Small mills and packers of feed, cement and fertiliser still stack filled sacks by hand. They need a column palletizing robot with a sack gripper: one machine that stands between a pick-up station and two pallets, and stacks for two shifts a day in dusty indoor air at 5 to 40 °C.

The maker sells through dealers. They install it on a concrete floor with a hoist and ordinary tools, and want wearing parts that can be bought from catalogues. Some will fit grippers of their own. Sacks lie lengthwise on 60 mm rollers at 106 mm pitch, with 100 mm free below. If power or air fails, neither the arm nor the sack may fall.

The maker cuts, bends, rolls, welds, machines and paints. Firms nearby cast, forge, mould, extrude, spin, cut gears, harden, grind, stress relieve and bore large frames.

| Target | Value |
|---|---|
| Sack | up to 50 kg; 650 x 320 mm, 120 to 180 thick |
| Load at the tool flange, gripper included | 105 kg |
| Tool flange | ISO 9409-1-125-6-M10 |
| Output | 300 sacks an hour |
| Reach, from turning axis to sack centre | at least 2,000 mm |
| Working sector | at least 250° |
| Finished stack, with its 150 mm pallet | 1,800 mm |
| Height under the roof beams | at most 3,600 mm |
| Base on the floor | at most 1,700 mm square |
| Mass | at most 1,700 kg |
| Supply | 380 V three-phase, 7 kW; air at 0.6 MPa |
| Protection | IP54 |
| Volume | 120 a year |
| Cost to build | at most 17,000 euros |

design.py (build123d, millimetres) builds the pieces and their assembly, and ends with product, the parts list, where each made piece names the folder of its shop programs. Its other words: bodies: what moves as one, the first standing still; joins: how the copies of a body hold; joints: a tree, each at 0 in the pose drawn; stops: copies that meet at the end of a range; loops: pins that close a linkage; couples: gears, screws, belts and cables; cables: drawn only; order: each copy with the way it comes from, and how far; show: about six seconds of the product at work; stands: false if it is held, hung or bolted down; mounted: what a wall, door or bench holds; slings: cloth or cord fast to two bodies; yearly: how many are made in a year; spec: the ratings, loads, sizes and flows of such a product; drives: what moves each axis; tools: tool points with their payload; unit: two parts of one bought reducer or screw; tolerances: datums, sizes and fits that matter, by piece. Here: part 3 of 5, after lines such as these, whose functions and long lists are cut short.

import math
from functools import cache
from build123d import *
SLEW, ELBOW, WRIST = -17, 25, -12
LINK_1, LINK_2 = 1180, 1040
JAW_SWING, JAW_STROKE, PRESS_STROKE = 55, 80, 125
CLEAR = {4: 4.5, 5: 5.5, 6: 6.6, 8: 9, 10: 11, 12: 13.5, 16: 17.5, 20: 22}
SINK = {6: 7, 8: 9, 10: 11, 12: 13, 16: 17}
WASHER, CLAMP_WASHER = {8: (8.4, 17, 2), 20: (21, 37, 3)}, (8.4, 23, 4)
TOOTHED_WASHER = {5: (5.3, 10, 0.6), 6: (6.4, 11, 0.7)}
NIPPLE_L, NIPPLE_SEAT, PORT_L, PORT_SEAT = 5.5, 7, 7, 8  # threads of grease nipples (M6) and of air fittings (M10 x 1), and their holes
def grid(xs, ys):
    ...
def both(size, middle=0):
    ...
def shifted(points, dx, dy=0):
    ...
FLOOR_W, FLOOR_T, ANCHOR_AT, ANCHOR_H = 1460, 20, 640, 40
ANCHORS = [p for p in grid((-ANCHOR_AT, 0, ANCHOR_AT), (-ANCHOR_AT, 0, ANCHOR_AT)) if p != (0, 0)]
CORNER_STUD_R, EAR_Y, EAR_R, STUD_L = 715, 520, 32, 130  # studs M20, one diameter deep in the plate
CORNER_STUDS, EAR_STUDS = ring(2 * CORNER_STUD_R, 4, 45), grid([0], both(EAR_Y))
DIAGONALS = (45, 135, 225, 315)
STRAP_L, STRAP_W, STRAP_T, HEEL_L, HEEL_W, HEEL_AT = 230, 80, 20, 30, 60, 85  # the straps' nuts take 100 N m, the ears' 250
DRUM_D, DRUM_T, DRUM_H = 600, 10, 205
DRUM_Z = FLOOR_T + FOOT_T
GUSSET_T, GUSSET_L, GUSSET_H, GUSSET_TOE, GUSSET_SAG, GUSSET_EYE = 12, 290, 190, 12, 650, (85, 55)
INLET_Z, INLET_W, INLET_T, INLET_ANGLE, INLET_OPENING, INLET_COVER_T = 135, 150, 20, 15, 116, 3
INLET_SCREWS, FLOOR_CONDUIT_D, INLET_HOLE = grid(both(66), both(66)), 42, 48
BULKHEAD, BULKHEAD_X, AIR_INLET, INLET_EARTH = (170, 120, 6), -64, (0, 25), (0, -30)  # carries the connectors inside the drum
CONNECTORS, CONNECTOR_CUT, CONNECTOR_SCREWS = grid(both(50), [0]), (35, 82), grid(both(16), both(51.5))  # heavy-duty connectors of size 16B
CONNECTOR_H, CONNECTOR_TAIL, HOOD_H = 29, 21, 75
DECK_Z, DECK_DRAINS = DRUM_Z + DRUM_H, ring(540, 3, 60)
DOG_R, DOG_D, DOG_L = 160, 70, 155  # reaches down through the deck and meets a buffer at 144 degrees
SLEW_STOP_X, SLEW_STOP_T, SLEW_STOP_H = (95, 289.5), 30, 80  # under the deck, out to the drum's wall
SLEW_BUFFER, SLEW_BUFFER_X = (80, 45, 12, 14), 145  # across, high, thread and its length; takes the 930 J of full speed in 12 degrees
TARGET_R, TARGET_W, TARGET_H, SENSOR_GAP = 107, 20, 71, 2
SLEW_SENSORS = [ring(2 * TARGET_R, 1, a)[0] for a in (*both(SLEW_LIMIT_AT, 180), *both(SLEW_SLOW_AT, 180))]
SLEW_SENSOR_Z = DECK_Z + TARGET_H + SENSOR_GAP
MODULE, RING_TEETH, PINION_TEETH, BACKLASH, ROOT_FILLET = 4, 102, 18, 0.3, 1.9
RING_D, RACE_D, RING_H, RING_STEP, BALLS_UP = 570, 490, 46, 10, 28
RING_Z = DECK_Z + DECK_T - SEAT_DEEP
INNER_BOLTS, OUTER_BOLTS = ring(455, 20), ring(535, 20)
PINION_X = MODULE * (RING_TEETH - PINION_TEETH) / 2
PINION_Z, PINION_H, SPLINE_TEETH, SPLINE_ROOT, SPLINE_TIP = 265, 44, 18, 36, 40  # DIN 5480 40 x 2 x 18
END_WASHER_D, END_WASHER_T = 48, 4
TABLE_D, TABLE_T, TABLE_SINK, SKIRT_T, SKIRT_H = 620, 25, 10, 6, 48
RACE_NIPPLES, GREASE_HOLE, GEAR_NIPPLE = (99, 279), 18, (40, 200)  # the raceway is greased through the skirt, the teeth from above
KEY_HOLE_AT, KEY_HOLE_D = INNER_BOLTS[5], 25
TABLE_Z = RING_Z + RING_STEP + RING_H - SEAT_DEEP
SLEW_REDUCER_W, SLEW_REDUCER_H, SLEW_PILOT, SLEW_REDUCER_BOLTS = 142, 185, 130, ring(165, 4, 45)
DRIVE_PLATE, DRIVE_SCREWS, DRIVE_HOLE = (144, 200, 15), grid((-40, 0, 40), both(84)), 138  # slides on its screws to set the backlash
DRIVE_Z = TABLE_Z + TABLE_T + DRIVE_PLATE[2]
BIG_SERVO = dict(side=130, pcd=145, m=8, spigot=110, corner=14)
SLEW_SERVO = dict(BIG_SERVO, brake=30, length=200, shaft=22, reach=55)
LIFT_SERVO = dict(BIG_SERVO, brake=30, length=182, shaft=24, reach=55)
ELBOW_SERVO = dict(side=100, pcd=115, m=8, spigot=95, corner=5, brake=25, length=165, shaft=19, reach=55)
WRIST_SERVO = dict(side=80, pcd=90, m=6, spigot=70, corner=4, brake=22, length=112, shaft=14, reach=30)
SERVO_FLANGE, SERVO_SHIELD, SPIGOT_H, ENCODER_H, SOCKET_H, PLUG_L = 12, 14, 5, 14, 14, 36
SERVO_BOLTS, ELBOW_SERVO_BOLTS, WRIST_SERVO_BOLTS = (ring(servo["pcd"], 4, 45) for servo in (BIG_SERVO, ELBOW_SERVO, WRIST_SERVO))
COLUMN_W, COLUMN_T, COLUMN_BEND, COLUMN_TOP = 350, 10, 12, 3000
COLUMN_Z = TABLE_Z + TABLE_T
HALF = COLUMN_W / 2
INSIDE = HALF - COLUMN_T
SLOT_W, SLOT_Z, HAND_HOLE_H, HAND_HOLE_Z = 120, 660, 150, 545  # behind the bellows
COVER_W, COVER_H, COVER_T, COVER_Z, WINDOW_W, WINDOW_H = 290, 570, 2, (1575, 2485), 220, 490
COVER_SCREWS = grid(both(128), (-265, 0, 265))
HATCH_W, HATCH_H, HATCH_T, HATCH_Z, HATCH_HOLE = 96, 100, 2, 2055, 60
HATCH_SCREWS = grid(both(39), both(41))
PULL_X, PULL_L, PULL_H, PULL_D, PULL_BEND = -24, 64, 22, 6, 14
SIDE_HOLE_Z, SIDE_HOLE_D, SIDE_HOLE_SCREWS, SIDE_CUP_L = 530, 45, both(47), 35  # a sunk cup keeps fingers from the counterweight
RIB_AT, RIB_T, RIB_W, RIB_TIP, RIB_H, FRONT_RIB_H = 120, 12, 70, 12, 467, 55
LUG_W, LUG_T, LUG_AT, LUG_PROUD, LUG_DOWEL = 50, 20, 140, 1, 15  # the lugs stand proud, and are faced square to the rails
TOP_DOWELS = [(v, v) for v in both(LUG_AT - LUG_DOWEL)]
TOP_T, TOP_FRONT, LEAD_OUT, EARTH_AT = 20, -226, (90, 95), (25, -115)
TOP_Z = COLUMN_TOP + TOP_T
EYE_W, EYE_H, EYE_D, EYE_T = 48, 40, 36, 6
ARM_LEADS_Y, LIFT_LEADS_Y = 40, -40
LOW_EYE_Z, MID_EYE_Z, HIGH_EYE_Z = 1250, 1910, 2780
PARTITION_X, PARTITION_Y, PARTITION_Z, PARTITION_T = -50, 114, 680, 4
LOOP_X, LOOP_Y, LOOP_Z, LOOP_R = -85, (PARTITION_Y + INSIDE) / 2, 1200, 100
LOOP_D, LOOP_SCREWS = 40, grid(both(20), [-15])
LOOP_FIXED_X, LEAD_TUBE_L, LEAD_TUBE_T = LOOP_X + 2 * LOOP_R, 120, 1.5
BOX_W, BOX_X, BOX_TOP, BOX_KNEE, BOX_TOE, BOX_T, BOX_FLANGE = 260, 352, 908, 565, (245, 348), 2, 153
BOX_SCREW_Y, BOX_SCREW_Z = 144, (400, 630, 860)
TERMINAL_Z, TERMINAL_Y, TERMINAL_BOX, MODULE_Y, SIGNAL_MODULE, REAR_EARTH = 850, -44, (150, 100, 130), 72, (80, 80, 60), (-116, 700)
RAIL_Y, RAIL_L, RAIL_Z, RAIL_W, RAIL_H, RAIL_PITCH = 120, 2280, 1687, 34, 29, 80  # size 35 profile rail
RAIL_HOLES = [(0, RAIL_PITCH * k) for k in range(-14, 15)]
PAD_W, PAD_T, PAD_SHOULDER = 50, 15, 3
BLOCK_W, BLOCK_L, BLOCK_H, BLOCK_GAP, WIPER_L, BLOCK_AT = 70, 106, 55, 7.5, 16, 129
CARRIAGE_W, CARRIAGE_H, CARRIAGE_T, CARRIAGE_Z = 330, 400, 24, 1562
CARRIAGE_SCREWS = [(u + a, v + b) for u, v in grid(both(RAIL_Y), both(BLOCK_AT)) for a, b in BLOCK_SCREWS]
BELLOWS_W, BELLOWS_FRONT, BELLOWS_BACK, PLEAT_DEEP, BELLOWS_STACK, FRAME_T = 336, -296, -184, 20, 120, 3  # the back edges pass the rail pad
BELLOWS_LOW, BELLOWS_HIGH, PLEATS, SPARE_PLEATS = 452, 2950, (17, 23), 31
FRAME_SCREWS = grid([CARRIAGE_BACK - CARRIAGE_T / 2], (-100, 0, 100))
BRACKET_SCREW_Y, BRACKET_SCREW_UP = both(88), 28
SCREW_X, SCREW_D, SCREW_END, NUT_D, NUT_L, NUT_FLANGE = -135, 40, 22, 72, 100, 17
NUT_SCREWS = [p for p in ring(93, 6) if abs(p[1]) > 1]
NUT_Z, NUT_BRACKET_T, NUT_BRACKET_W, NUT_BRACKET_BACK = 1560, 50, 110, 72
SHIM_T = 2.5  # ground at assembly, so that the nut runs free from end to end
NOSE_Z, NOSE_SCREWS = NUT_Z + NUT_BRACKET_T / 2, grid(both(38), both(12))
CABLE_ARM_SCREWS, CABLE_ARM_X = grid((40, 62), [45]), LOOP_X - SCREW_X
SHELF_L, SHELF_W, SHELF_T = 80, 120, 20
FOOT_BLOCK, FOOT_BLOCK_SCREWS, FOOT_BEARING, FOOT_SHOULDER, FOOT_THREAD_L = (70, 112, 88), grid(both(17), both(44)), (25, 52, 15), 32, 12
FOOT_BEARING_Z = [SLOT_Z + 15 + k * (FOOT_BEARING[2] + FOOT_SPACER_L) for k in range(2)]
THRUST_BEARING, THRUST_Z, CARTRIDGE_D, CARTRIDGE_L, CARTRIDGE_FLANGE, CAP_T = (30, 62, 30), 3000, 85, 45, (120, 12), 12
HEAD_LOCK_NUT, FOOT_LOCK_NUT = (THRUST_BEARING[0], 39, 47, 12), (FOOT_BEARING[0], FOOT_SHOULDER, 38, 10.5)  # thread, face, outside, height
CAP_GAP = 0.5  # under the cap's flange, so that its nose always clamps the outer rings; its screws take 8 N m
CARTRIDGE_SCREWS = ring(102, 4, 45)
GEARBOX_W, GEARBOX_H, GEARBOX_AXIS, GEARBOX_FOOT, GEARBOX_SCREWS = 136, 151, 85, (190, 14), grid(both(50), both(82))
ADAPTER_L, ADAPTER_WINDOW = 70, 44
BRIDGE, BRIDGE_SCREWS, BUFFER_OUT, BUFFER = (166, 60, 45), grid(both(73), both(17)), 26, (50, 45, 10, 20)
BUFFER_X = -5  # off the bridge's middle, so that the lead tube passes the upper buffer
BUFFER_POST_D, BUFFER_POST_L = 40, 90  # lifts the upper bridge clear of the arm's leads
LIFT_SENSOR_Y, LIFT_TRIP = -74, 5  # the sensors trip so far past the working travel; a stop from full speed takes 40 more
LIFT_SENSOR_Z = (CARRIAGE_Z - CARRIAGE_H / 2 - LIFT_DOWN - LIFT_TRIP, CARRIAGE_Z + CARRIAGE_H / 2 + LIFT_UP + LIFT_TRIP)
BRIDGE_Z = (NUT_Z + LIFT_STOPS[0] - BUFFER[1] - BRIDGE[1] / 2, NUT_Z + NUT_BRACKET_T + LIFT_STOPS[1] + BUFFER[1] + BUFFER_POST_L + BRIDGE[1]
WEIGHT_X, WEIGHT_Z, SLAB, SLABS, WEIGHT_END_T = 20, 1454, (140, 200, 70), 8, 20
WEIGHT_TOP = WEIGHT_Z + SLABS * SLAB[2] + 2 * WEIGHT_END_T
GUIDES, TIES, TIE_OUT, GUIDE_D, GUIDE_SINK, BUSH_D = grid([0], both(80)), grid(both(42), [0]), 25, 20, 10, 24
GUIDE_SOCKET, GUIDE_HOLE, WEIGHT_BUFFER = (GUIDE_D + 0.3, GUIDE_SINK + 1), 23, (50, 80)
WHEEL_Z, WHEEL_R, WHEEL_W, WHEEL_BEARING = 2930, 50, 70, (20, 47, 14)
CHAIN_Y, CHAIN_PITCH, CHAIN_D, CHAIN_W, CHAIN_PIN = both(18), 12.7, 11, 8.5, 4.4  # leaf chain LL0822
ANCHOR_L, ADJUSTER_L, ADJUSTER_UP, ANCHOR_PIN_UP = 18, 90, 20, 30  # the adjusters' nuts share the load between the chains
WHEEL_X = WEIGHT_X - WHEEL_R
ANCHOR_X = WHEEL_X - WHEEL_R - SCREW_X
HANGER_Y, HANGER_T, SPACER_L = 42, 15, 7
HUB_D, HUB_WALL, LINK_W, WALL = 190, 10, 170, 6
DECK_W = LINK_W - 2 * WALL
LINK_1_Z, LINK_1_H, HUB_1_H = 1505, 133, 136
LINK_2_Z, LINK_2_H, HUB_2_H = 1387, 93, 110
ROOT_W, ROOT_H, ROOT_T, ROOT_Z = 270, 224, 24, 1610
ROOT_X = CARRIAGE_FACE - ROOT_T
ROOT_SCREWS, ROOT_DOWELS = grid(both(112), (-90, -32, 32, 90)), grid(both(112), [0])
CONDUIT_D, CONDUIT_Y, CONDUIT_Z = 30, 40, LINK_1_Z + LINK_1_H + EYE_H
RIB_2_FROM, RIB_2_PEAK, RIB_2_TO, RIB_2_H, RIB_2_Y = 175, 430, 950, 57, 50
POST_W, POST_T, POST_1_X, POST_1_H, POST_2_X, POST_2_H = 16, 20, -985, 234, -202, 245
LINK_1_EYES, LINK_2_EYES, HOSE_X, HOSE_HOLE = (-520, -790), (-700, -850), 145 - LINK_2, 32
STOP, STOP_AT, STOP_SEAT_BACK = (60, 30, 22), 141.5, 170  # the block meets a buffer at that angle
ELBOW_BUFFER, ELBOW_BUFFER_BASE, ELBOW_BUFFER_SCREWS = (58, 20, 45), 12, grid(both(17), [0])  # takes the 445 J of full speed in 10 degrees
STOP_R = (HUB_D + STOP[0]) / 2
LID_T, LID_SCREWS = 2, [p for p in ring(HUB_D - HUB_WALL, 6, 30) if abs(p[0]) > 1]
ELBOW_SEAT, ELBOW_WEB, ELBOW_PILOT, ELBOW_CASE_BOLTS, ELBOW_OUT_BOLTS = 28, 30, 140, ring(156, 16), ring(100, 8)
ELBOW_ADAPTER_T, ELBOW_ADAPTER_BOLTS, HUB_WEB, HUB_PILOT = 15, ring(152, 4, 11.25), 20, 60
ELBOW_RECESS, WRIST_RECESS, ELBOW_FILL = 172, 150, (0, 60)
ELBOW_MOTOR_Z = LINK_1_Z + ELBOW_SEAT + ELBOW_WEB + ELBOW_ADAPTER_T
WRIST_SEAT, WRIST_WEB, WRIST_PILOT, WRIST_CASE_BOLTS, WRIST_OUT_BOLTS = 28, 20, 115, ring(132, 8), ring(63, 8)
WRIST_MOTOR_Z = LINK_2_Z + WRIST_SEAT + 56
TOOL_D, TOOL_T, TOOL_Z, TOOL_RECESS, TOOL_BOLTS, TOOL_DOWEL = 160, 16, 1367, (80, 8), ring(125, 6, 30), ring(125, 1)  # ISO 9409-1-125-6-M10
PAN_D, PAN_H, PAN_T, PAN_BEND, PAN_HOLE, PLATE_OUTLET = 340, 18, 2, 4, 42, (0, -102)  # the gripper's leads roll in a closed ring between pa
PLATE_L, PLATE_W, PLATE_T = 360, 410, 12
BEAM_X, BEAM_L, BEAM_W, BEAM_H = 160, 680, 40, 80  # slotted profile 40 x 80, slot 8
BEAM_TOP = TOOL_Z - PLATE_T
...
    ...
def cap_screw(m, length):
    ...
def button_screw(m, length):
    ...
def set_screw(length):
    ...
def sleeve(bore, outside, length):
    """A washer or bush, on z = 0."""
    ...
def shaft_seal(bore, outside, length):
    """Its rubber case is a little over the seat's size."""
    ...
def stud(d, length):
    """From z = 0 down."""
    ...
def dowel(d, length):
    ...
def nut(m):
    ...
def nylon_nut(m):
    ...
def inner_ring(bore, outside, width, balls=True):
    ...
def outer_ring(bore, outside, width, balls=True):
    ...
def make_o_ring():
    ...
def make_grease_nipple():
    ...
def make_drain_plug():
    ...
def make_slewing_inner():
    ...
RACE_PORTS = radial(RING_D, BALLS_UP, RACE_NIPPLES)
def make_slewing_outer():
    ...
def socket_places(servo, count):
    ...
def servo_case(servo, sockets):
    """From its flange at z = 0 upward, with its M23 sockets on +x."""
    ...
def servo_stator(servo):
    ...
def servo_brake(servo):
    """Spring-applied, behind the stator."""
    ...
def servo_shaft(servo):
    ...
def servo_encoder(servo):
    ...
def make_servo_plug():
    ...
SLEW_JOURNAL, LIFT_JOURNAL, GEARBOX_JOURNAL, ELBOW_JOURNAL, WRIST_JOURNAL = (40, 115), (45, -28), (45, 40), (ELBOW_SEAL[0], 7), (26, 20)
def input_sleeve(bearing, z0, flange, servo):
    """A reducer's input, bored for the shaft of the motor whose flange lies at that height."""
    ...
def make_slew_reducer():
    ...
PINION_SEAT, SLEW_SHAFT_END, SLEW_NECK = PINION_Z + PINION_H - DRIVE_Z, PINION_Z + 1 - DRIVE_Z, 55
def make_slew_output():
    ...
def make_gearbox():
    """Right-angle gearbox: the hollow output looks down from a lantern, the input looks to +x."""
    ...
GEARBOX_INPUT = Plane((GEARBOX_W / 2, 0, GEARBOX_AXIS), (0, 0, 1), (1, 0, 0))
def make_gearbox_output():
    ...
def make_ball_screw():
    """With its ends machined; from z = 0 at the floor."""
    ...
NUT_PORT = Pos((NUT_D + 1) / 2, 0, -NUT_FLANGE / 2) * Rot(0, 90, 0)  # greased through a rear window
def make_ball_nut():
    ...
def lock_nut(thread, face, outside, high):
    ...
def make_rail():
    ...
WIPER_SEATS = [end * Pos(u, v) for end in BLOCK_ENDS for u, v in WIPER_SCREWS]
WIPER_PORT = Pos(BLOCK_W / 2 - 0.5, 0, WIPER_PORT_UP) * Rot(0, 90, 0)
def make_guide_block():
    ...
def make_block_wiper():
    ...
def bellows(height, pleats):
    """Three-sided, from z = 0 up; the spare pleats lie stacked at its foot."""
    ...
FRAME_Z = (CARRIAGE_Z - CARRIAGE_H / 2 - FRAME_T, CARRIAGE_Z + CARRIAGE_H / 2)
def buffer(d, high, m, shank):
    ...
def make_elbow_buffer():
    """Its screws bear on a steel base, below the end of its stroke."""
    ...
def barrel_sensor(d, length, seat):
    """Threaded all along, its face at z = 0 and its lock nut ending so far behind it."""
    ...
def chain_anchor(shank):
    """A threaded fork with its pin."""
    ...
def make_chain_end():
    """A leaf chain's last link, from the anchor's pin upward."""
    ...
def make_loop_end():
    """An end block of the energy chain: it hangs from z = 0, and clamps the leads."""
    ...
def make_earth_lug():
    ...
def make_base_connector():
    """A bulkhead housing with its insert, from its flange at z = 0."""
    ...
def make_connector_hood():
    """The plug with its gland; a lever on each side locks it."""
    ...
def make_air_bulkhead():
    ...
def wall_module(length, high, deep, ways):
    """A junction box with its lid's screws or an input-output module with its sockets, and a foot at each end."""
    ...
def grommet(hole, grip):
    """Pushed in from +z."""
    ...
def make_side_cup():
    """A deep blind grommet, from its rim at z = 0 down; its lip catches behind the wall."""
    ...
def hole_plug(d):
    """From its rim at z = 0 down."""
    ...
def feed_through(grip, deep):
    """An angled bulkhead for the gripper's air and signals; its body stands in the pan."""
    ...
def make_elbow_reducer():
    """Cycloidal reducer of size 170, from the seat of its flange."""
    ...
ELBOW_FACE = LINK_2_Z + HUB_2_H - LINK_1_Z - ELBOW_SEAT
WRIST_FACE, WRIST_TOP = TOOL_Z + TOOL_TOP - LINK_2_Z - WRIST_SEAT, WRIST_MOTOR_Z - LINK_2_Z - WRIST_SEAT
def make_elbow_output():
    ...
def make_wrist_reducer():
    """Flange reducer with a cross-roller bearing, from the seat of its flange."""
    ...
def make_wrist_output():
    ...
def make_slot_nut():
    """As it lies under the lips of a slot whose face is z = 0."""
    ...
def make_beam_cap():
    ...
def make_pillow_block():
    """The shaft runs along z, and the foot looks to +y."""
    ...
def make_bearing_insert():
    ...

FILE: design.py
FORK_W, FORK_MOUTH, BARREL_START, BARREL_END = 32, 16, 32, 153 + JAW_STROKE  # the rod's fork as ISO 8140, M16
CYLINDER_PORTS, CYLINDER_SENSOR, BARREL_SIDE = (BARREL_START + 18, BARREL_END - 18), (80 + JAW_STROKE, 106 + JAW_STROKE), CYLINDER_W / 2


def fork(z0, z1, mouth, pin, wide=FORK_W, gap=FORK_MOUTH):
    block(*both(wide / 2), *both(FORK_W / 2), z0, z1)
    block(*both(gap / 2), *both(FORK_W / 2), *mouth, Mode.SUBTRACT)
    with on_side(Plane.YZ, [(0, pin)]):
        Hole(PIN_D / 2 + 0.04)


def make_jaw_cylinder():
    """ISO 15552, from its rear pivot along z."""
    with BuildPart() as barrel:
        fork(-16, CLEVIS_THROAT, (-16, CLEVIS_THROAT), 0, CLEVIS_W, CLEVIS_MOUTH)
        with BuildSketch(Plane.XY.offset(CLEVIS_THROAT)):
            RectangleRounded(CYLINDER_W, CYLINDER_W, 9)
        extrude(amount=BARREL_END - CLEVIS_THROAT)
        rod(45, BARREL_END, BARREL_END + 20)
        rod(CYLINDER_BORE, 80, 111 + JAW_STROKE, Mode.SUBTRACT)
        rod(20.1, 80, BARREL_END + 20, Mode.SUBTRACT)
        with on_side(Plane.XZ.offset(BARREL_SIDE), grid([0], CYLINDER_PORTS)):
            Cylinder(7, 12, align=STAND)
        block(12, 18, -BARREL_SIDE, 4 - BARREL_SIDE, BARREL_START + 33, BARREL_END - 33, Mode.SUBTRACT)
    return barrel.part

def make_jaw_rod():
    with BuildPart() as piston:
        fork(CYLINDER_L - 64, CYLINDER_L + 19, (CYLINDER_L - 32, CYLINDER_L + 19), CYLINDER_L)
        rod(20, 110, CYLINDER_L - 64)
        rod(CYLINDER_BORE - 0.1, 80.5, 110)
    return piston.part


def make_cylinder_sensor():
    with BuildPart() as sensor:
        block(11.99, 18.01, -2 - BARREL_SIDE, 4 - BARREL_SIDE, *CYLINDER_SENSOR)
    return sensor.part


def clevis_pin(grip):
    return turned([(0, -3), (11, -3), (11, 0), (PIN_D / 2, 0), (PIN_D / 2, grip + 0.1), (6, grip + 0.1), (6, grip + 1.45), (PIN_D / 2, grip + 1.45), (PIN_D / 2, grip + 4), (7, grip + 5), (0, grip + 5)])


def make_pin_clip():
    with BuildPart() as clip:
        rod(23, 0, 1.3)
        Hole(12 / 2)
        block(0, 12, -5.1, 5.1, 0, 1.3, Mode.SUBTRACT)
    return clip.part


PRESS_GUIDES = grid([0], both(32))


def make_press_cylinder():
    """Guided cylinder, bore 25, hanging from z = 0."""
    with BuildPart() as body:
        block(-21, 21, -46.5, 46.5, -PRESS_L, 0)
        rod(25, -30 - PRESS_STROKE, -15, Mode.SUBTRACT)
        rod(12.1, -PRESS_L, -20, Mode.SUBTRACT)
        with from_below(-PRESS_L, PRESS_GUIDES):
            blind(16.08, PRESS_L - 20)
        with on_top(0, PRESS_MOUNT):
            blind(6, 13)
    return body.part


def make_press_ram():
    face = PRESS_Z - BEAM_TOP
    with BuildPart() as ram:
        block(-15, 15, -45, 45, face, face + 10)
        rod(12, face + 10, -30)
        rod(24.9, -30, -15)
        with on_top(face + 10, PRESS_GUIDES):
            Cylinder(8, PRESS_L - 19, align=STAND)
        with from_below(face, PRESS_SCREWS):
            blind(8, 10)
    return ram.part


def make_jaw_buffer():
    """From its tip up."""
    seat = BEAM_Z - JAW_Z
    with BuildPart() as absorber:
        rod(9, 0, 10)
        rod(12, 10, 85)
        hexagon(17, seat, seat + 5)
    return absorber.part


def panel_unit(screws):
    """The foot and the screw holes of a unit on the valve panel."""
    block(screws[0][0] - 6, screws[1][0] + 6, screws[0][1] - 7, screws[0][1] + 7, 0, UNIT_FOOT)
    with on_top(UNIT_FOOT, screws):
        blind(CLEAR[4], UNIT_FOOT)


def make_valve_block():
    with BuildPart() as valves:
        block(-33, 33, -30, 32, 0, 22)
        with Locations(*[(x, 1, 22) for x in (-22, 0, 22)]):
            Box(20, 62, 22, align=STAND)
        panel_unit(VALVE_SCREWS)
        with on_side(Plane.XZ.offset(30), grid(both(24), [12])):
            blind(10, 8)
    return valves.part


def make_silencer():
    return turned([(0, -7), (5, -7), (5, 0), (8, 0), (8, 18), (6, 22), (0, 22)])


GAUGE_PORT, SUPPLY_PORT = Pos(-20, 30, 17) * Rot(0, -90, 0), Pos(0, 15, 15) * Rot(-90, 0, 0)


def make_regulator():
    with BuildPart() as regulator:
        block(-20, 20, -32, 40, 0, 30)
        rod(72, 30, 56)
        rod(44, 54, 56, Mode.SUBTRACT)
        panel_unit(REGULATOR_SCREWS)
        with Locations(GAUGE_PORT):
            blind(10, PORT_SEAT)
    return regulator.part


def make_pressure_switch():
    with BuildPart() as switch:
        revolve(half_section([(0, -PORT_L), (5, -PORT_L), (5, 0), (7, 0), (7, 8), (9, 8), (9, 32), (5, 38), (0, 38)]))
        hexagon(15, 0, 6)
    return switch.part


def make_check_valve():
    """An elbow, with its inlet to -y."""
    with BuildPart() as valve:
        revolve(half_section([(0, -PORT_L), (5, -PORT_L), (5, 0), (7, 0), (7, 33), (0, 33)]))
        hexagon(15, 0, 6)
        with on_side(Plane.XZ, [(0, 26)]):
            Cylinder(6.5, 14, align=STAND)
    return valve.part


def make_gauge_dial():
    with BuildPart() as dial:
        rod(44, 54, 55.5)
        rod(8, 55.5, 57)
    return dial.part


def make_shut_off_valve():
    with BuildPart() as valve:
        block(-19, 19, -15, 15, 0, 30)
        rod(22, 30, 44)
        with Locations(Pos(0, 0, 40) * Rot(0, 0, 25)):
            Box(62, 13, 6, align=(Align.MIN, Align.CENTER, Align.MIN))
        panel_unit(SHUT_OFF_SCREWS)
        with Locations(SUPPLY_PORT):
            blind(10, PORT_SEAT)
    return valve.part


# ======== Where the links stand
BASE = Location()
COLUMN = Rot(0, 0, SLEW)
NOSE = COLUMN * Pos(-LINK_1, 0)
FOREARM = NOSE * Rot(0, 0, ELBOW)
TIP = FOREARM * Pos(-LINK_2, 0)
HAND = TIP * Rot(0, 0, WRIST)
UPRIGHT, ACROSS, ALONG_X = Rot(90, 0, 0), Plane.YZ.location, Plane((0, 0, 0), (0, 0, 1), (1, 0, 0)).location
FRONT, REAR = COLUMN * FRONT_WALL.location, COLUMN * REAR_WALL.location
SIDES = [COLUMN * SIDE_WALL.location, COLUMN * FAR_WALL.location]
INLET = Plane((INLET_T - DRUM_D / 2, 0, INLET_Z), (0, -1, 0), (-1, 0, 0)).location
SOCKET_WALL = Plane((BULKHEAD_X - BULKHEAD[2], 0, DRUM_Z + BULKHEAD[1] / 2), (0, -1, 0), (-1, 0, 0)).location
SIGNAL_SOCKET, POWER_SOCKET, AIR_SOCKET = (SOCKET_WALL * Pos(*place) for place in (*CONNECTORS, AIR_INLET))
STOP_BAR = Pos(0, 0, DECK_Z - SLEW_STOP_H / 2)
STOP_SIDES = [STOP_BAR * Pos(SLEW_BUFFER_X, 0) * Rot(turn, 0, 0) * Pos(0, 0, SLEW_STOP_T / 2) for turn in both(90)]
EARTHS = [COLUMN * Pos(*EARTH_AT, TOP_Z), REAR * Pos(*REAR_EARTH) * Rot(0, 0, 90), SOCKET_WALL * Pos(*INLET_EARTH) * Rot(0, 0, 90)]
SLEW_DRIVE = COLUMN * Pos(PINION_X, 0, DRIVE_Z)
SLEW_SHAFT = SLEW_DRIVE * Rot(0, 0, -SLEW * RING_TEETH / PINION_TEETH)
SLEW_MOTOR = SLEW_DRIVE * Pos(0, 0, SLEW_REDUCER_H)
SCREW = COLUMN * Pos(SCREW_X, 0)
GEARBOX = SCREW * Pos(0, 0, TOP_Z)
ADAPTER = GEARBOX * GEARBOX_INPUT.location
LIFT_MOTOR = ADAPTER * Pos(0, 0, ADAPTER_L)
WINDOWS = [ADAPTER * Pos(0, 0, ADAPTER_L / 2) * Rot(turn, 0, 0) * Pos(0, 0, BIG_SERVO["side"] / 2) for turn in both(90)]
WEIGHT = COLUMN * Pos(WEIGHT_X, 0)
WHEEL = COLUMN * Pos(WHEEL_X, 0, WHEEL_Z) * UPRIGHT
RAILS = [FRONT * Pos(u, RAIL_Z) * Rot(0, 0, 180 * (u < 0)) for u in both(RAIL_Y)]
BLOCKS = [FRONT * Pos(u, z, PAD_T) for u, z in grid(both(RAIL_Y), both(BLOCK_AT, CARRIAGE_Z))]
BRIDGES = [FRONT * Pos(0, z) * Rot(0, 0, turn) for z, turn in zip(BRIDGE_Z, (0, 180))]
BUFFER_SEATS = [bridge * Pos(BUFFER_X, BRIDGE[1] / 2, BUFFER_OUT) * Rot(-90, 0, 0) for bridge in BRIDGES]
LOOP_SEATS = [COLUMN * Pos(LOOP_X, LOOP_Y, NUT_Z + NUT_BRACKET_T), COLUMN * Pos(LOOP_FIXED_X, LOOP_Y, MID_EYE_Z)]
ADJUSTERS = [SCREW * Pos(ANCHOR_X, y, NUT_Z + NUT_BRACKET_T + ADJUSTER_UP) for y in CHAIN_Y]
WEIGHT_ANCHORS = [WEIGHT * Pos(0, y, WEIGHT_TOP) for y in CHAIN_Y]
CARRIAGE = FRONT * Pos(0, CARRIAGE_Z, PAD_T + BLOCK_H)
ROOT = CARRIAGE * Pos(0, ROOT_UP, CARRIAGE_T)
ELBOW_DRIVE, ELBOW_MOTOR = NOSE * Pos(0, 0, LINK_1_Z + ELBOW_SEAT), NOSE * Pos(0, 0, ELBOW_MOTOR_Z)
WRIST_DRIVE, WRIST_MOTOR = TIP * Pos(0, 0, LINK_2_Z + WRIST_SEAT), TIP * Pos(0, 0, WRIST_MOTOR_Z)
LINK_1_TOP, LINK_2_TOP = LINK_1_Z + LINK_1_H, LINK_2_Z + LINK_2_H
ELBOW_BUFFERS = [NOSE * Pos(0, 0, LINK_1_Z - STOP[2]) * flank for flank in SEAT_FLANKS]
NIPPLES = [*[COLUMN * Pos(0, 0, RING_Z) * port for port in RACE_PORTS], COLUMN * Pos(*GEAR_NIPPLE, COLUMN_Z),
           *[guide * Rot(0, 0, turn) * Pos(0, -(BLOCK_L + WIPER_L) / 2) * WIPER_PORT for guide, turn in zip(BLOCKS, (180, 180, 0, 0))],
           SCREW * Pos(0, 0, NUT_Z) * NUT_PORT, ELBOW_MOTOR * Pos(*ELBOW_FILL)]
HALVES = [HAND, HAND * Rot(0, 0, 180)]
JAWS = [half * Pos(0, -JAW_Y, JAW_Z) * Rot(-JAW_SWING, 0, 0) for half in HALVES]
SHAFTS = [jaw * ALONG_X for jaw in JAWS]
INSERTS = [shaft * Pos(0, 0, x) * Rot(180 * (x < 0), 0, 0) for shaft in SHAFTS for x in both(BEAM_X)]
CRANKS = [HAND * Pos(CRANK_X, y, JAW_Z) * ACROSS * Rot(0, 0, a) for y, a in zip(both(JAW_Y), CRANK_ANGLES)]
LINK_PINS = [crank * Pos(CRANK_L, 0, LEVER_T) for crank in CRANKS]
JAW_LINK = (HAND * Pos(CRANK_X + LEVER_T + (LINK_PIN_L + LINK_BUSH_FLANGE - JAW_LINK_T) / 2, 0, JAW_Z) * ACROSS
            * Pos((CRANK_PINS[0] + CRANK_PINS[1]) / 2) * Rot(0, 0, math.degrees(math.asin((CRANK_PINS[1] - CRANK_PINS[0]).Y / JAW_LINK_L))))
LOCKS = [seat for shaft, crank in zip(SHAFTS, CRANKS) for seat in (
    *[shaft * Rot(turn, 0, 0) * Pos(0, 0, SWING_X + SWING_T / 2) for turn in (180, 0)], shaft * Pos(0, 0, LEVER_T / 2 - LEVER_X), crank * FLIP)]
CYLINDERS = [half * Pos(-LEVER_X, LUG_Y, LUG_Z) * Rot(90 - CYLINDER_TILT, 0, 0) for half in HALVES]
PINS = [[cylinder * Pos(wide / 2, 0, z) * Rot(0, -90, 0) for cylinder in CYLINDERS] for wide, z in ((CLEVIS_W, 0), (FORK_W, CYLINDER_L))]
PANEL = HAND * PANEL_FACE.location
SWITCH, CHECK = PANEL * Pos(*REGULATOR_AT) * GAUGE_PORT, PANEL * Pos(*SHUT_OFF_AT) * SUPPLY_PORT * Rot(0, 0, 180)
PILLOW_SCREWS = [(x, y + b) for x, y in grid(both(BEAM_X), both(JAW_Y)) for b in PILLOW_BOLTS]
BUFFER_BLOCKS = [half * Pos(x, STOP_Y) * Rot(0, 0, 180 * (x > 0)) for half in HALVES for x in both(BEAM_X)]
BUFFER_SCREWS = [(x, y + b) for x, y in grid(both(BEAM_X), both(STOP_Y)) for b in STOP_SCREWS]
PANEL_SLOTS = [HAND * Pos(way * (BEAM_X - BEAM_W / 2), PANEL_SCREW_Y, z) * Rot(0, -90 * way, 0) for way in (-1, 1) for z in SIDE_SLOTS]
PLUGS = [motor * place * Pos(0, 0, SOCKET_H - 10) for motor, servo, count in ((SLEW_MOTOR, SLEW_SERVO, 2), (LIFT_MOTOR, LIFT_SERVO, 2), (ELBOW_MOTOR, ELBOW_SERVO, 1), (WRIST_MOTOR, WRIST_SERVO, 1))
         for place in socket_places(servo, count)]
COLUMN_EYES = [COLUMN * Pos(INSIDE, y, z) * Rot(0, 0, 90) for y, z in grid((ARM_LEADS_Y, LIFT_LEADS_Y), (LOW_EYE_Z, MID_EYE_Z)) + [(LIFT_LEADS_Y, HIGH_EYE_Z)]]
LINK_EYES = [COLUMN * Pos(x, CONDUIT_Y, LINK_1_TOP) * ACROSS for x in LINK_1_EYES] + [FOREARM * Pos(x, 0, LINK_2_TOP) * ACROSS for x in LINK_2_EYES]
POSTS = [COLUMN * Pos(POST_1_X - POST_T / 2, 0, LINK_1_TOP) * ACROSS, FOREARM * Pos(POST_2_X - POST_T / 2, 0, LINK_2_TOP) * ACROSS]
EYE_SEATS = [eye * Pos(0, EYE_H) for eye in COLUMN_EYES + LINK_EYES]


def at(frame, z, points, piece, turn=Location()):
    """Copies of a piece at points (x, y) and height z of a frame."""
    return [frame * Pos(x, y, z) * turn * piece for x, y in points]


def each(frames, piece, place=Location()):
    return [frame * place * piece for frame in frames]


if __name__ == "__main__":
    assembly = Compound(children=[
        BASE * make_floor_plate(),  # Floor plate-1
        *at(BASE, FLOOR_T + ANCHOR_H, ANCHORS, stud(20, FLOOR_T + ANCHOR_H)),  # Anchor
        *at(BASE, FLOOR_T, ANCHORS, sleeve(*WASHER[20])),  # Anchor washer
        *at(BASE, FLOOR_T + WASHER[20][2], ANCHORS, nut(20)),  # Anchor nut
        *at(BASE, STUD_L, CORNER_STUDS + EAR_STUDS, stud(20, STUD_L)),  # Foot stud
        *each([Rot(0, 0, a) for a in DIAGONALS], make_clamp_strap(), Pos(CORNER_STUD_R, 0, DRUM_Z)),  # Clamp strap
        *each([Rot(0, 0, a) for a in DIAGONALS], make_clamp_heel(), Pos(CORNER_STUD_R + HEEL_AT, 0, FLOOR_T)),  # Clamp heel
        *at(BASE, DRUM_Z + STRAP_T, CORNER_STUDS, sleeve(*WASHER[20])) + at(BASE, DRUM_Z, EAR_STUDS, sleeve(*WASHER[20])),  # Foot washer
        *at(BASE, DRUM_Z + STRAP_T + WASHER[20][2], CORNER_STUDS, nut(20)) + at(BASE, DRUM_Z + WASHER[20][2], EAR_STUDS, nut(20)),  # Foot nut
        Pos(0, 0, FLOOR_T) * make_pedestal_foot(),  # Pedestal foot-1
        Pos(0, 0, DRUM_Z) * make_drum(),  # Drum-1
        *each([Rot(0, 0, a) for a in DIAGONALS], make_gusset(), Pos(DRUM_D / 2, GUSSET_T / 2, DRUM_Z) * UPRIGHT),  # Gusset
        INLET * make_connector_pad(),  # Connector pad-1
        INLET * Pos(0, 0, INLET_T) * make_inlet_cover(),  # Inlet cover-1
        *at(INLET, INLET_T + INLET_COVER_T, INLET_SCREWS, button_screw(5, 12)),  # Inlet cover screw
        INLET * Pos(0, 0, INLET_T) * grommet(INLET_HOLE, INLET_COVER_T),  # Inlet grommet-1
        SOCKET_WALL * Pos(0, 0, -BULKHEAD[2]) * make_bulkhead(),  # Bulkhead-1
        POWER_SOCKET * make_base_connector(),  # Base connector-1
        POWER_SOCKET * Pos(0, 0, CONNECTOR_H) * make_connector_hood(),  # Power plug-1
        SIGNAL_SOCKET * make_base_connector(),  # Signal connector-1
        SIGNAL_SOCKET * Pos(0, 0, CONNECTOR_H) * make_connector_hood(),  # Signal plug-1
        AIR_SOCKET * make_air_bulkhead(),  # Air bulkhead-1
        *at(SOCKET_WALL, 4, BULKHEAD_SCREWS, cap_screw(4, 10)),  # Connector screw
        Pos(0, 0, DECK_Z) * make_pedestal_top(),  # Pedestal top-1
        STOP_BAR * make_slew_stop(),  # Slew stop-1
        Pos(TARGET_R, 0, DECK_Z) * make_sensor_target(),  # Sensor target-1
        *each(STOP_SIDES, buffer(*SLEW_BUFFER)),  # Slew buffer
        Pos(0, 0, RING_Z) * make_slewing_inner(),  # Slewing inner ring-1
        *at(BASE, RING_Z + RING_H - SINK[16], INNER_BOLTS, cap_screw(16, 50)),  # Inner ring screw

        COLUMN * Pos(0, 0, RING_Z) * make_slewing_outer(),  # Slewing outer ring-1
        COLUMN * Pos(0, 0, TABLE_Z) * make_turntable(),  # Turntable-1
        *at(COLUMN, COLUMN_Z - TABLE_SINK, OUTER_BOLTS, cap_screw(16, 40)),  # Turntable screw
        COLUMN * Pos(*KEY_HOLE_AT, COLUMN_Z) * hole_plug(KEY_HOLE_D),  # Turntable plug-1
        *each(NIPPLES, make_grease_nipple()),  # Grease nipple
        COLUMN * Pos(0, 0, TABLE_Z - SKIRT_H) * make_skirt(),  # Skirt-1
        COLUMN * Pos(-DOG_R, 0, TABLE_Z - DOG_L) * make_slew_dog(),  # Slew dog-1
        *at(COLUMN, SLEW_SENSOR_Z, SLEW_SENSORS, barrel_sensor(12, 60, COLUMN_Z + 4 - SLEW_SENSOR_Z), FLIP),  # Slew sensor
        SLEW_DRIVE * Pos(0, 0, -DRIVE_PLATE[2]) * make_drive_plate(),  # Drive plate-1
        *at(SLEW_DRIVE, 0, DRIVE_SCREWS, cap_screw(12, 35)),  # Drive plate screw
        SLEW_DRIVE * make_slew_reducer(),  # Slew reducer-1
        SLEW_SHAFT * make_slew_output(),  # Slew output-1
        SLEW_DRIVE * input_sleeve(SLEW_JOURNAL, 95, SLEW_REDUCER_H, SLEW_SERVO),  # Slew input-1
        *at(SLEW_DRIVE, -DRIVE_PLATE[2], SLEW_REDUCER_BOLTS, cap_screw(10, 35), FLIP),  # Slew reducer screw
        SLEW_SHAFT * Pos(0, 0, PINION_Z - DRIVE_Z) * make_pinion(),  # Pinion-1
        SLEW_SHAFT * Pos(0, 0, SLEW_SHAFT_END - 1 - END_WASHER_T) * make_end_washer(),  # Pinion washer-1
        SLEW_SHAFT * Pos(0, 0, SLEW_SHAFT_END - 1 - END_WASHER_T) * FLIP * button_screw(10, 25),  # Pinion screw-1
        SLEW_MOTOR * servo_case(SLEW_SERVO, 2),  # Slew motor-1
        SLEW_MOTOR * servo_shaft(SLEW_SERVO),  # Slew motor shaft-1
        SLEW_MOTOR * servo_stator(SLEW_SERVO),  # Slew stator-1
        SLEW_MOTOR * servo_brake(SLEW_SERVO),  # Slew brake-1
        SLEW_MOTOR * servo_encoder(SLEW_SERVO),  # Slew encoder-1
        *at(SLEW_MOTOR, SERVO_FLANGE, SERVO_BOLTS, cap_screw(8, 30)),  # Slew motor screw

        COLUMN * make_column_near(),  # Column near half-1
        COLUMN * make_column_far(),  # Column far half-1
        *each([COLUMN * Rot(0, 0, a) * Pos(HALF, y + RIB_T / 2, COLUMN_Z) for a in (90, 270) for y in both(RIB_AT)], make_side_rib(), UPRIGHT),  # Side rib
        *each([COLUMN * Rot(0, 0, 180) * Pos(HALF, y + RIB_T / 2, COLUMN_Z) for y in both(RIB_AT)], make_front_rib(), UPRIGHT),  # Front rib
        *each([COLUMN * Rot(0, 0, a) for a in (180, 90, 270, 0)], make_corner_lug(), Pos(LUG_AT, LUG_AT, COLUMN_TOP - LUG_T)),  # Corner lug
        *each(COLUMN_EYES, make_cable_eye()),  # Column eye
        COLUMN * Pos(0, PARTITION_Y) * UPRIGHT * make_partition(),  # Partition-1
        LOOP_SEATS[1] * make_loop_lug(),  # Loop lug-1
        SCREW * Pos(0, 0, SLOT_Z - SHELF_T) * make_screw_shelf(),  # Screw shelf-1
        *each(RAILS, make_rail_pad()),  # Rail pad
        *each(RAILS, make_rail(), Pos(0, 0, PAD_T)),  # Rail
        *[copy for rail in RAILS for copy in at(rail, PAD_T + RAIL_H - 12, RAIL_HOLES, cap_screw(8, 30))],  # Rail screw
        *each(BRIDGES, make_buffer_bridge()),  # Buffer bridge
        *at(FRONT, BRIDGE[2], BRIDGE_HOLES, cap_screw(10, 55)),  # Bridge screw
        BUFFER_SEATS[1] * Pos(0, 0, BUFFER[3]) * stud(BUFFER[2], 2 * BUFFER[3]),  # Buffer stud-1
        BUFFER_SEATS[1] * make_buffer_post(),  # Buffer post-1
        *each([BUFFER_SEATS[0], BUFFER_SEATS[1] * Pos(0, 0, BUFFER_POST_L)], buffer(*BUFFER)),  # Lift buffer
        *at(FRONT, PAD_T + BLOCK_H - SENSOR_GAP, grid([-LIFT_SENSOR_Y], LIFT_SENSOR_Z), barrel_sensor(12, 90, PAD_T + BLOCK_H - SENSOR_GAP)),  # Lift sensor
        *[COLUMN * Pos(0, 0, z) * Rot(turn, 0, 0) * make_bellows_bracket() for z, turn in ((BELLOWS_LOW, -90), (BELLOWS_HIGH, 90))],  # Bellows bracket
        *at(FRONT, FRAME_T, grid(BRACKET_SCREW_Y, BRACKET_Z), cap_screw(6, 12)),  # Bracket screw
        COLUMN * Pos(0, 0, BELLOWS_LOW) * bellows(FRAME_Z[0] - BELLOWS_LOW, PLEATS[0]),  # Lower bellows-1
        COLUMN * Pos(0, 0, FRAME_Z[1] + FRAME_T) * bellows(BELLOWS_HIGH - FRAME_Z[1] - FRAME_T, PLEATS[1]),  # Upper bellows-1
        *at(REAR, 0, grid([0], COVER_Z), make_rear_cover()),  # Rear cover
        *at(REAR, COVER_T, [p for z in COVER_Z for p in shifted(COVER_SCREWS, 0, z)], button_screw(6, 12)),  # Cover screw
        *each(SIDES, make_hatch(), Pos(0, HATCH_Z)),  # Hatch
        *[side * Pos(way * PULL_X, HATCH_Z, HATCH_T) * make_hatch_pull() for side, way in zip(SIDES, (1, -1))],  # Hatch pull
        *[copy for side in SIDES for copy in at(side, HATCH_T, shifted(HATCH_SCREWS, 0, HATCH_Z), button_screw(4, 10))],  # Hatch screw
        *each(SIDES, make_side_cup(), Pos(0, SIDE_HOLE_Z)),  # Side cup
        COLUMN * make_housing_near(),  # Housing near side-1
        COLUMN * make_housing_far(),  # Housing far side-1

        COLUMN * Pos(0, BOX_W / 2) * UPRIGHT * make_housing_back(),  # Housing back-1
        *at(REAR, BOX_T, grid(both(BOX_SCREW_Y), BOX_SCREW_Z), sleeve(*TOOTHED_WASHER[5])),  # Housing washer
        *at(REAR, BOX_T + TOOTHED_WASHER[5][2], grid(both(BOX_SCREW_Y), BOX_SCREW_Z), button_screw(5, 10)),  # Housing screw
        REAR * Pos(TERMINAL_Y, TERMINAL_Z) * wall_module(*TERMINAL_BOX, 2),  # Junction box-1
        REAR * Pos(MODULE_Y, TERMINAL_Z) * wall_module(*SIGNAL_MODULE, 4),  # Signal module-1
        *at(REAR, 5, TERMINAL_SCREWS, cap_screw(5, 12)),  # Terminal screw

        COLUMN * Pos(0, 0, COLUMN_TOP) * make_top_plate(),  # Top plate-1
        *at(COLUMN, TOP_Z, grid(both(LUG_AT), both(LUG_AT)), cap_screw(16, 40)),  # Top plate screw
        *at(COLUMN, COLUMN_TOP - 16, TOP_DOWELS, dowel(8, 32)),  # Top dowel
        COLUMN * Pos(*LEAD_OUT, COLUMN_TOP) * grommet(HOSE_HOLE, TOP_T),  # Top grommet-1
        *each(EARTHS, sleeve(*TOOTHED_WASHER[6])),  # Earth lock washer
        *each(EARTHS, make_earth_lug(), Pos(0, 0, TOOTHED_WASHER[6][2])),  # Earth lug
        *each(EARTHS, cap_screw(6, 12), Pos(0, 0, TOOTHED_WASHER[6][2] + 1)),  # Earth screw
        SCREW * Pos(0, 0, SLOT_Z) * make_foot_block(),  # Foot block-1
        *at(SCREW, SLOT_Z + FOOT_BLOCK[2] - SINK[8], FOOT_BLOCK_SCREWS, cap_screw(8, 90)),  # Foot block screw
        *[SCREW * Pos(0, 0, z) * outer_ring(*FOOT_BEARING) for z in FOOT_BEARING_Z],  # Foot bearing outer
        *[SCREW * Pos(0, 0, z) * inner_ring(*FOOT_BEARING) for z in FOOT_BEARING_Z],  # Foot bearing inner
        SCREW * Pos(0, 0, FOOT_BEARING_Z[0] + FOOT_BEARING[2]) * make_foot_inner_spacer(),  # Foot inner spacer-1
        SCREW * Pos(0, 0, FOOT_BEARING_Z[0] + FOOT_BEARING[2]) * make_foot_outer_spacer(),  # Foot outer spacer-1
        SCREW * Pos(0, 0, FOOT_BEARING_Z[0]) * FLIP * lock_nut(*FOOT_LOCK_NUT),  # Foot lock nut-1
        SCREW * make_ball_screw(),  # Ball screw-1
        SCREW * Pos(0, 0, CARTRIDGE_Z) * make_bearing_cartridge(),  # Bearing cartridge-1
        SCREW * Pos(0, 0, CARTRIDGE_Z) * shaft_seal(*SCREW_SEAL),  # Screw seal-1
        SCREW * Pos(0, 0, THRUST_Z) * outer_ring(*THRUST_BEARING),  # Thrust bearing outer-1
        SCREW * Pos(0, 0, THRUST_Z) * inner_ring(*THRUST_BEARING),  # Thrust bearing inner-1
        SCREW * Pos(0, 0, THRUST_Z + THRUST_BEARING[2]) * lock_nut(*HEAD_LOCK_NUT),  # Lock nut-1
        GEARBOX * Pos(0, 0, CARTRIDGE_FLANGE[1] + CAP_GAP) * make_bearing_cap(),  # Bearing cap-1
        *at(GEARBOX, CARTRIDGE_FLANGE[1] + CAP_GAP + CAP_T, CARTRIDGE_SCREWS, button_screw(8, 40)),  # Cartridge screw
        GEARBOX * make_gearbox(),  # Lift gearbox-1
        GEARBOX * make_gearbox_output(),  # Lift output-1
        ADAPTER * input_sleeve(LIFT_JOURNAL, -45, ADAPTER_L, LIFT_SERVO),  # Lift input-1
        *at(GEARBOX, GEARBOX_FOOT[1], GEARBOX_SCREWS, cap_screw(10, 30)),  # Gearbox screw
        ADAPTER * make_lift_adapter(),  # Lift adapter-1
        *each(WINDOWS, hole_plug(ADAPTER_WINDOW)),  # Window plug
        LIFT_MOTOR * servo_case(LIFT_SERVO, 2),  # Lift motor-1
        LIFT_MOTOR * servo_shaft(LIFT_SERVO),  # Lift motor shaft-1
        LIFT_MOTOR * servo_stator(LIFT_SERVO),  # Lift stator-1
        LIFT_MOTOR * servo_brake(LIFT_SERVO),  # Lift brake-1
        LIFT_MOTOR * servo_encoder(LIFT_SERVO),  # Lift encoder-1
        *at(LIFT_MOTOR, SERVO_FLANGE, SERVO_BOLTS, cap_screw(8, 100)),  # Lift motor screw

        *[WHEEL * Pos(0, 0, z) * make_wheel_hanger() for z in (HANGER_Y, -HANGER_Y - HANGER_T)],  # Wheel hanger
        *at(COLUMN, TOP_Z, HANGER_SCREWS, cap_screw(8, 35)),  # Hanger screw
        WHEEL * Pos(0, 0, -AXLE_GRIP / 2) * make_wheel_axle(),  # Wheel axle-1
        WHEEL * Pos(0, 0, AXLE_GRIP / 2) * make_end_washer(),  # Axle washer-1
        WHEEL * Pos(0, 0, AXLE_GRIP / 2 + END_WASHER_T) * button_screw(10, 25),  # Axle screw-1
        *[WHEEL * Pos(0, 0, z) * make_wheel_spacer() for z in (WHEEL_W / 2, -HANGER_Y)],  # Wheel spacer
        *[WHEEL * Pos(0, 0, z) * inner_ring(*WHEEL_BEARING, balls=False) for z in (WHEEL_SHOULDER, -WHEEL_W / 2)],  # Wheel bearing inner
        *[WHEEL * Pos(0, 0, z) * outer_ring(*WHEEL_BEARING, balls=False) for z in (WHEEL_SHOULDER, -WHEEL_W / 2)],  # Wheel bearing outer
        WHEEL * Pos(0, 0, -WHEEL_SHOULDER) * make_wheel_sleeve(),  # Wheel sleeve-1
        WHEEL * make_chain_wheel(),  # Chain wheel-1
        *at(WEIGHT, COLUMN_Z - GUIDE_SINK, GUIDES, make_guide_rod()),  # Guide rod
        *at(WEIGHT, TOP_Z, GUIDES, cap_screw(10, 40)),  # Guide rod screw
        *at(WEIGHT, COLUMN_Z, GUIDES, sleeve(GUIDE_D - 0.4, *WEIGHT_BUFFER)),  # Weight buffer
        *each([WEIGHT * Pos(0, 0, z) for z in (WEIGHT_Z, WEIGHT_TOP - WEIGHT_END_T)], make_weight_end()),  # Weight end
        *[copy for z in (WEIGHT_Z, WEIGHT_TOP - WEIGHT_END_T) for copy in at(WEIGHT, z, GUIDES, sleeve(GUIDE_D + 0.06, BUSH_D + 0.04, WEIGHT_END_T))],  # Weight bush
        *each([WEIGHT * Pos(0, 0, WEIGHT_Z + WEIGHT_END_T + k * SLAB[2]) for k in range(SLABS)], make_weight_slab()),  # Weight slab
        *at(WEIGHT, WEIGHT_TOP + TIE_OUT, TIES, stud(16, WEIGHT_TOP - WEIGHT_Z + 2 * TIE_OUT)),  # Tie rod
        *at(WEIGHT, WEIGHT_TOP, TIES, nylon_nut(16)) + at(WEIGHT, WEIGHT_Z, TIES, nylon_nut(16), FLIP),  # Tie nut
        *each(WEIGHT_ANCHORS, chain_anchor(ANCHOR_L)),  # Chain anchor
        *each(ADJUSTERS, chain_anchor(ADJUSTER_L)),  # Chain adjuster
        *at(SCREW, NUT_Z + NUT_BRACKET_T, grid([ANCHOR_X], CHAIN_Y), nut(12)) + at(SCREW, NUT_Z, grid([ANCHOR_X], CHAIN_Y), nut(12), FLIP),  # Adjuster nut
        *each(ADJUSTERS, make_chain_end(), Pos(0, 0, ANCHOR_PIN_UP)),  # Leaf chain head
        *each(WEIGHT_ANCHORS, make_chain_end(), Pos(0, 0, ANCHOR_PIN_UP)),  # Leaf chain tail

        *each(BLOCKS, make_guide_block()),  # Guide block
        *each([guide * Rot(0, 0, turn) for guide in BLOCKS for turn in (0, 180)], make_block_wiper(), Pos(0, -(BLOCK_L + WIPER_L) / 2)),  # Block wiper
        *each([guide * seat for guide in BLOCKS for seat in WIPER_SEATS], cap_screw(4, 16), Pos(0, 0, WIPER_L - 6)),  # Wiper screw
        CARRIAGE * make_carriage_plate(),  # Carriage plate-1
        *at(CARRIAGE, CARRIAGE_T - SINK[8], CARRIAGE_SCREWS, cap_screw(8, 25)),  # Block screw
        SCREW * Pos(0, 0, NUT_Z) * make_nut_bracket(),  # Nut bracket-1
        CARRIAGE * Pos(0, NOSE_UP, -SHIM_T) * make_nut_shim(),  # Nut shim-1
        *at(CARRIAGE, CARRIAGE_T - SINK[10], shifted(NOSE_SCREWS, 0, NOSE_UP), cap_screw(10, 35)),  # Nut bracket screw
        SCREW * Pos(0, 0, NUT_Z) * make_ball_nut(),  # Ball nut-1
        *at(SCREW, NUT_Z - NUT_FLANGE, NUT_SCREWS, cap_screw(10, 35), FLIP),  # Ball nut screw
        SCREW * Pos(0, 0, NUT_Z + NUT_BRACKET_T) * make_cable_arm(),  # Cable arm-1
        *at(SCREW, NUT_Z + NUT_BRACKET_T + EYE_T, CABLE_ARM_SCREWS, cap_screw(6, 16)),  # Cable arm screw
        LOOP_SEATS[0] * make_loop_end(),  # Energy chain moving end-1
        LOOP_SEATS[1] * make_loop_end(),  # Energy chain fixed end-1
        *[copy for seat in LOOP_SEATS for copy in at(seat, EYE_T, LOOP_SCREWS, cap_screw(5, 16))],  # Energy chain screw
        *each([COLUMN * Pos(0, 0, z) for z in FRAME_Z], make_bellows_frame()),  # Bellows frame
        *at(COLUMN, FRAME_Z[0], FRAME_SCREWS, button_screw(5, 12), FLIP) + at(COLUMN, FRAME_Z[1] + FRAME_T, FRAME_SCREWS, button_screw(5, 12)),  # Frame screw

        ROOT * make_root_flange(),  # Root flange-1
        *at(ROOT, ROOT_T - SINK[12], ROOT_SCREWS, cap_screw(12, 30)),  # Root screw
        *at(ROOT, -20, ROOT_DOWELS, dowel(10, 40)),  # Root dowel
        *at(COLUMN, LINK_1_Z, grid([ROOT_X], (-DECK_W / 2, LINK_W / 2)), make_link_1_side(), UPRIGHT),  # First link side
        *each([COLUMN * Pos(ROOT_X, 0, z) for z in (LINK_1_Z, LINK_1_TOP - WALL)], make_link_1_deck()),  # First link deck
        *at(COLUMN, LINK_1_TOP, grid([ROOT_X], (WALL - DECK_W / 2, DECK_W / 2)), make_link_1_rib(), UPRIGHT),  # First link rib
        POSTS[0] * make_high_post(),  # High post-1
        *each(LINK_EYES, make_cable_eye()),  # Conduit eye
        NOSE * Pos(0, 0, LINK_1_Z - STOP[2]) * make_buffer_seat(),  # Buffer seat-1
        *each(ELBOW_BUFFERS, make_elbow_buffer()),  # Elbow buffer
        *[copy for flank in ELBOW_BUFFERS for copy in at(flank, ELBOW_BUFFER_BASE, ELBOW_BUFFER_SCREWS, cap_screw(6, 25))],  # Elbow buffer screw
        NOSE * Pos(0, 0, LINK_1_Z) * make_elbow_housing(),  # Elbow housing-1
        ELBOW_DRIVE * make_elbow_reducer(),  # Elbow reducer-1
        ELBOW_DRIVE * Rot(0, 0, ELBOW) * make_elbow_output(),  # Elbow output-1
        ELBOW_DRIVE * Pos(0, 0, ELBOW_FACE + 5) * FLIP * make_drain_plug(),  # Drain plug-1
        ELBOW_DRIVE * input_sleeve(ELBOW_JOURNAL, -17.9, ELBOW_WEB + ELBOW_ADAPTER_T, ELBOW_SERVO),  # Elbow input-1
        *at(ELBOW_DRIVE, -24, ELBOW_CASE_BOLTS, cap_screw(6, 35), FLIP),  # Elbow reducer screw
        ELBOW_DRIVE * Pos(0, 0, ELBOW_WEB) * make_elbow_adapter(),  # Elbow adapter-1
        *[ELBOW_DRIVE * Pos(0, 0, z + O_RING_GROOVE[2] / 2) * make_o_ring() for z in (ELBOW_WEB + O_RING_GROOVE[1], REDUCER_GROOVE[1])],  # Elbow O-ring
        ELBOW_DRIVE * Pos(0, 0, ELBOW_WEB - 10) * shaft_seal(*ELBOW_SEAL),  # Elbow seal-1
        *at(ELBOW_MOTOR, -SINK[6], ELBOW_ADAPTER_BOLTS, cap_screw(6, 20)),  # Elbow adapter screw
        ELBOW_MOTOR * servo_case(ELBOW_SERVO, 1),  # Elbow motor-1
        ELBOW_MOTOR * servo_shaft(ELBOW_SERVO),  # Elbow motor shaft-1
        ELBOW_MOTOR * servo_stator(ELBOW_SERVO),  # Elbow stator-1
        ELBOW_MOTOR * servo_brake(ELBOW_SERVO),  # Elbow brake-1
        ELBOW_MOTOR * servo_encoder(ELBOW_SERVO),  # Elbow encoder-1
        *at(ELBOW_MOTOR, SERVO_FLANGE, ELBOW_SERVO_BOLTS, cap_screw(8, 25)),  # Elbow motor screw
        *each([NOSE * Rot(0, 0, a) for a in (0, 180)], make_elbow_lid(), Pos(0, 0, LINK_1_Z + HUB_1_H)),  # Elbow lid
        *at(NOSE, LINK_1_Z + HUB_1_H + LID_T, LID_SCREWS, button_screw(4, 8)),  # Elbow lid screw

        FOREARM * Pos(0, 0, LINK_2_Z) * make_elbow_hub(),  # Elbow hub-1
        *at(FOREARM, LINK_2_Z + HUB_2_H - HUB_WEB, ELBOW_OUT_BOLTS, cap_screw(10, 40), FLIP),  # Elbow hub screw
        FOREARM * Pos(0, 0, LINK_2_Z - LID_T) * make_hub_lid(),  # Hub lid-1
        *at(FOREARM, LINK_2_Z - LID_T, LID_SCREWS, button_screw(4, 8), FLIP),  # Hub lid screw
        *at(FOREARM, LINK_2_Z, grid([0], (-DECK_W / 2, LINK_W / 2)), make_link_2_side(), UPRIGHT),  # Second link side
        *each([FOREARM * Pos(0, 0, z) for z in (LINK_2_Z, LINK_2_TOP - WALL)], make_link_2_deck()),  # Second link deck
        *at(FOREARM, LINK_2_TOP, grid([0], (WALL - RIB_2_Y, RIB_2_Y)), make_link_2_rib(), UPRIGHT),  # Second link rib
        FOREARM * Pos(-STOP_R, 0, LINK_2_TOP) * make_stop_block(),  # Stop block-1
        POSTS[1] * make_low_post(),  # Low post-1
        FOREARM * Pos(HOSE_X, 0, LINK_2_TOP - WALL) * grommet(HOSE_HOLE, WALL),  # Link grommet-1
        FOREARM * Pos(HOSE_X, 0, LINK_2_Z) * feed_through(WALL, PAN_H),  # Feed-through-1
        TIP * Pos(0, 0, LINK_2_Z) * FLIP * make_lead_pan(),  # Lead pan-1
        *at(TIP, LINK_2_Z - PAN_T, LID_SCREWS, button_screw(4, 8), FLIP),  # Pan screw
        TIP * Pos(0, 0, LINK_2_Z) * make_wrist_housing(),  # Wrist housing-1
        WRIST_DRIVE * make_wrist_reducer(),  # Wrist reducer-1
        WRIST_DRIVE * Rot(0, 0, WRIST) * make_wrist_output(),  # Wrist output-1
        WRIST_DRIVE * input_sleeve(WRIST_JOURNAL, 10, WRIST_TOP, WRIST_SERVO),  # Wrist input-1
        *at(WRIST_DRIVE, -12, WRIST_CASE_BOLTS, cap_screw(6, 30), FLIP),  # Wrist reducer screw
        WRIST_MOTOR * servo_case(WRIST_SERVO, 1),  # Wrist motor-1
        WRIST_MOTOR * servo_shaft(WRIST_SERVO),  # Wrist motor shaft-1
        WRIST_MOTOR * servo_stator(WRIST_SERVO),  # Wrist stator-1
        WRIST_MOTOR * servo_brake(WRIST_SERVO),  # Wrist brake-1
        WRIST_MOTOR * servo_encoder(WRIST_SERVO),  # Wrist encoder-1
        *at(WRIST_MOTOR, SERVO_FLANGE, WRIST_SERVO_BOLTS, cap_screw(6, 25)),  # Wrist motor screw
        *each([TIP * Rot(0, 0, a) for a in (0, 180)], make_wrist_lid(), Pos(0, 0, LINK_2_Z + HUB_2_H)),  # Wrist lid
        *at(TIP, LINK_2_Z + HUB_2_H + LID_T, LID_SCREWS, button_screw(4, 8)),  # Wrist lid screw
        *each(PLUGS, make_servo_plug()),  # Servo plug
        *each(EYE_SEATS, grommet(EYE_D, EYE_T)),  # Eye grommet
        *[post * Pos(0, high) * grommet(EYE_D, POST_T) for post, high in zip(POSTS, (POST_1_H, POST_2_H))],  # Post grommet
        ROOT * Pos(*CONDUIT_HOLE, -CARRIAGE_T) * grommet(EYE_D, CARRIAGE_T + ROOT_T),  # Conduit gland-1
        ROOT * Pos(*CONDUIT_HOLE, -LEAD_TUBE_L) * make_lead_tube(),  # Lead tube-1

        HAND * Pos(0, 0, TOOL_Z) * make_tool_flange(),  # Tool flange-1
        *at(HAND, TOOL_Z + TOOL_RECESS[1] + SINK[6], WRIST_OUT_BOLTS, cap_screw(6, 20), FLIP),  # Tool flange screw
        *at(HAND, TOOL_Z - 10, TOOL_DOWEL, dowel(10, 24)),  # Tool dowel
        HAND * Pos(0, 0, BEAM_TOP) * make_gripper_plate(),  # Gripper plate-1
        HAND * Pos(0, 0, TOOL_Z) * make_centring_boss(),  # Centring boss-1
        HAND * Pos(*PLATE_OUTLET, TOOL_Z) * FLIP * feed_through(PLATE_T, PAN_H - PAN_T - 1),  # Plate feed-through-1
        *at(HAND, BEAM_TOP, TOOL_BOLTS, cap_screw(10, 25), FLIP),  # Gripper screw
        *at(HAND, BEAM_Z + BEAM_H / 2, grid(both(BEAM_X), [0]), make_gripper_beam(), UPRIGHT),  # Gripper beam
        *[copy for half in HALVES for copy in at(half, BEAM_Z + BEAM_H / 2, grid(both(BEAM_X), [-BEAM_L / 2]), make_beam_cap(), UPRIGHT)],  # Beam cap
        *at(HAND, BEAM_TOP, BEAM_SCREWS, make_slot_nut()) + at(HAND, BEAM_Z, PILLOW_SCREWS + BUFFER_SCREWS, make_slot_nut(), FLIP) + each(PANEL_SLOTS, make_slot_nut()),  # Slot nut
        *at(HAND, TOOL_Z, BEAM_SCREWS, sleeve(*WASHER[8])) + at(HAND, BEAM_Z - STOP_BLOCK[2], BUFFER_SCREWS, sleeve(*WASHER[8]), FLIP) + each(PANEL_SLOTS, sleeve(*WASHER[8]), Pos(0, 0, PANEL_T)),  # Slot washer
        *at(HAND, TOOL_Z + WASHER[8][2], BEAM_SCREWS, button_screw(8, 25)),  # Beam screw
        *[copy for half in HALVES for copy in at(half, JAW_Z, grid(both(BEAM_X), [-JAW_Y]), make_pillow_block(), ACROSS)],  # Pillow block
        *at(HAND, BEAM_Z - PILLOW_FOOT, PILLOW_SCREWS, sleeve(*CLAMP_WASHER), FLIP),  # Pillow block washer
        *at(HAND, BEAM_Z - PILLOW_FOOT - CLAMP_WASHER[2], PILLOW_SCREWS, cap_screw(8, 30), FLIP),  # Pillow block screw
        *each(INSERTS, make_bearing_insert()),  # Bearing insert
        *each(INSERTS, set_screw(6), Pos(-SHAFT_D / 2 - 6, 0, 18) * Rot(0, -90, 0)),  # Insert screw
        *each(SHAFTS, make_jaw_shaft()),  # Jaw shaft
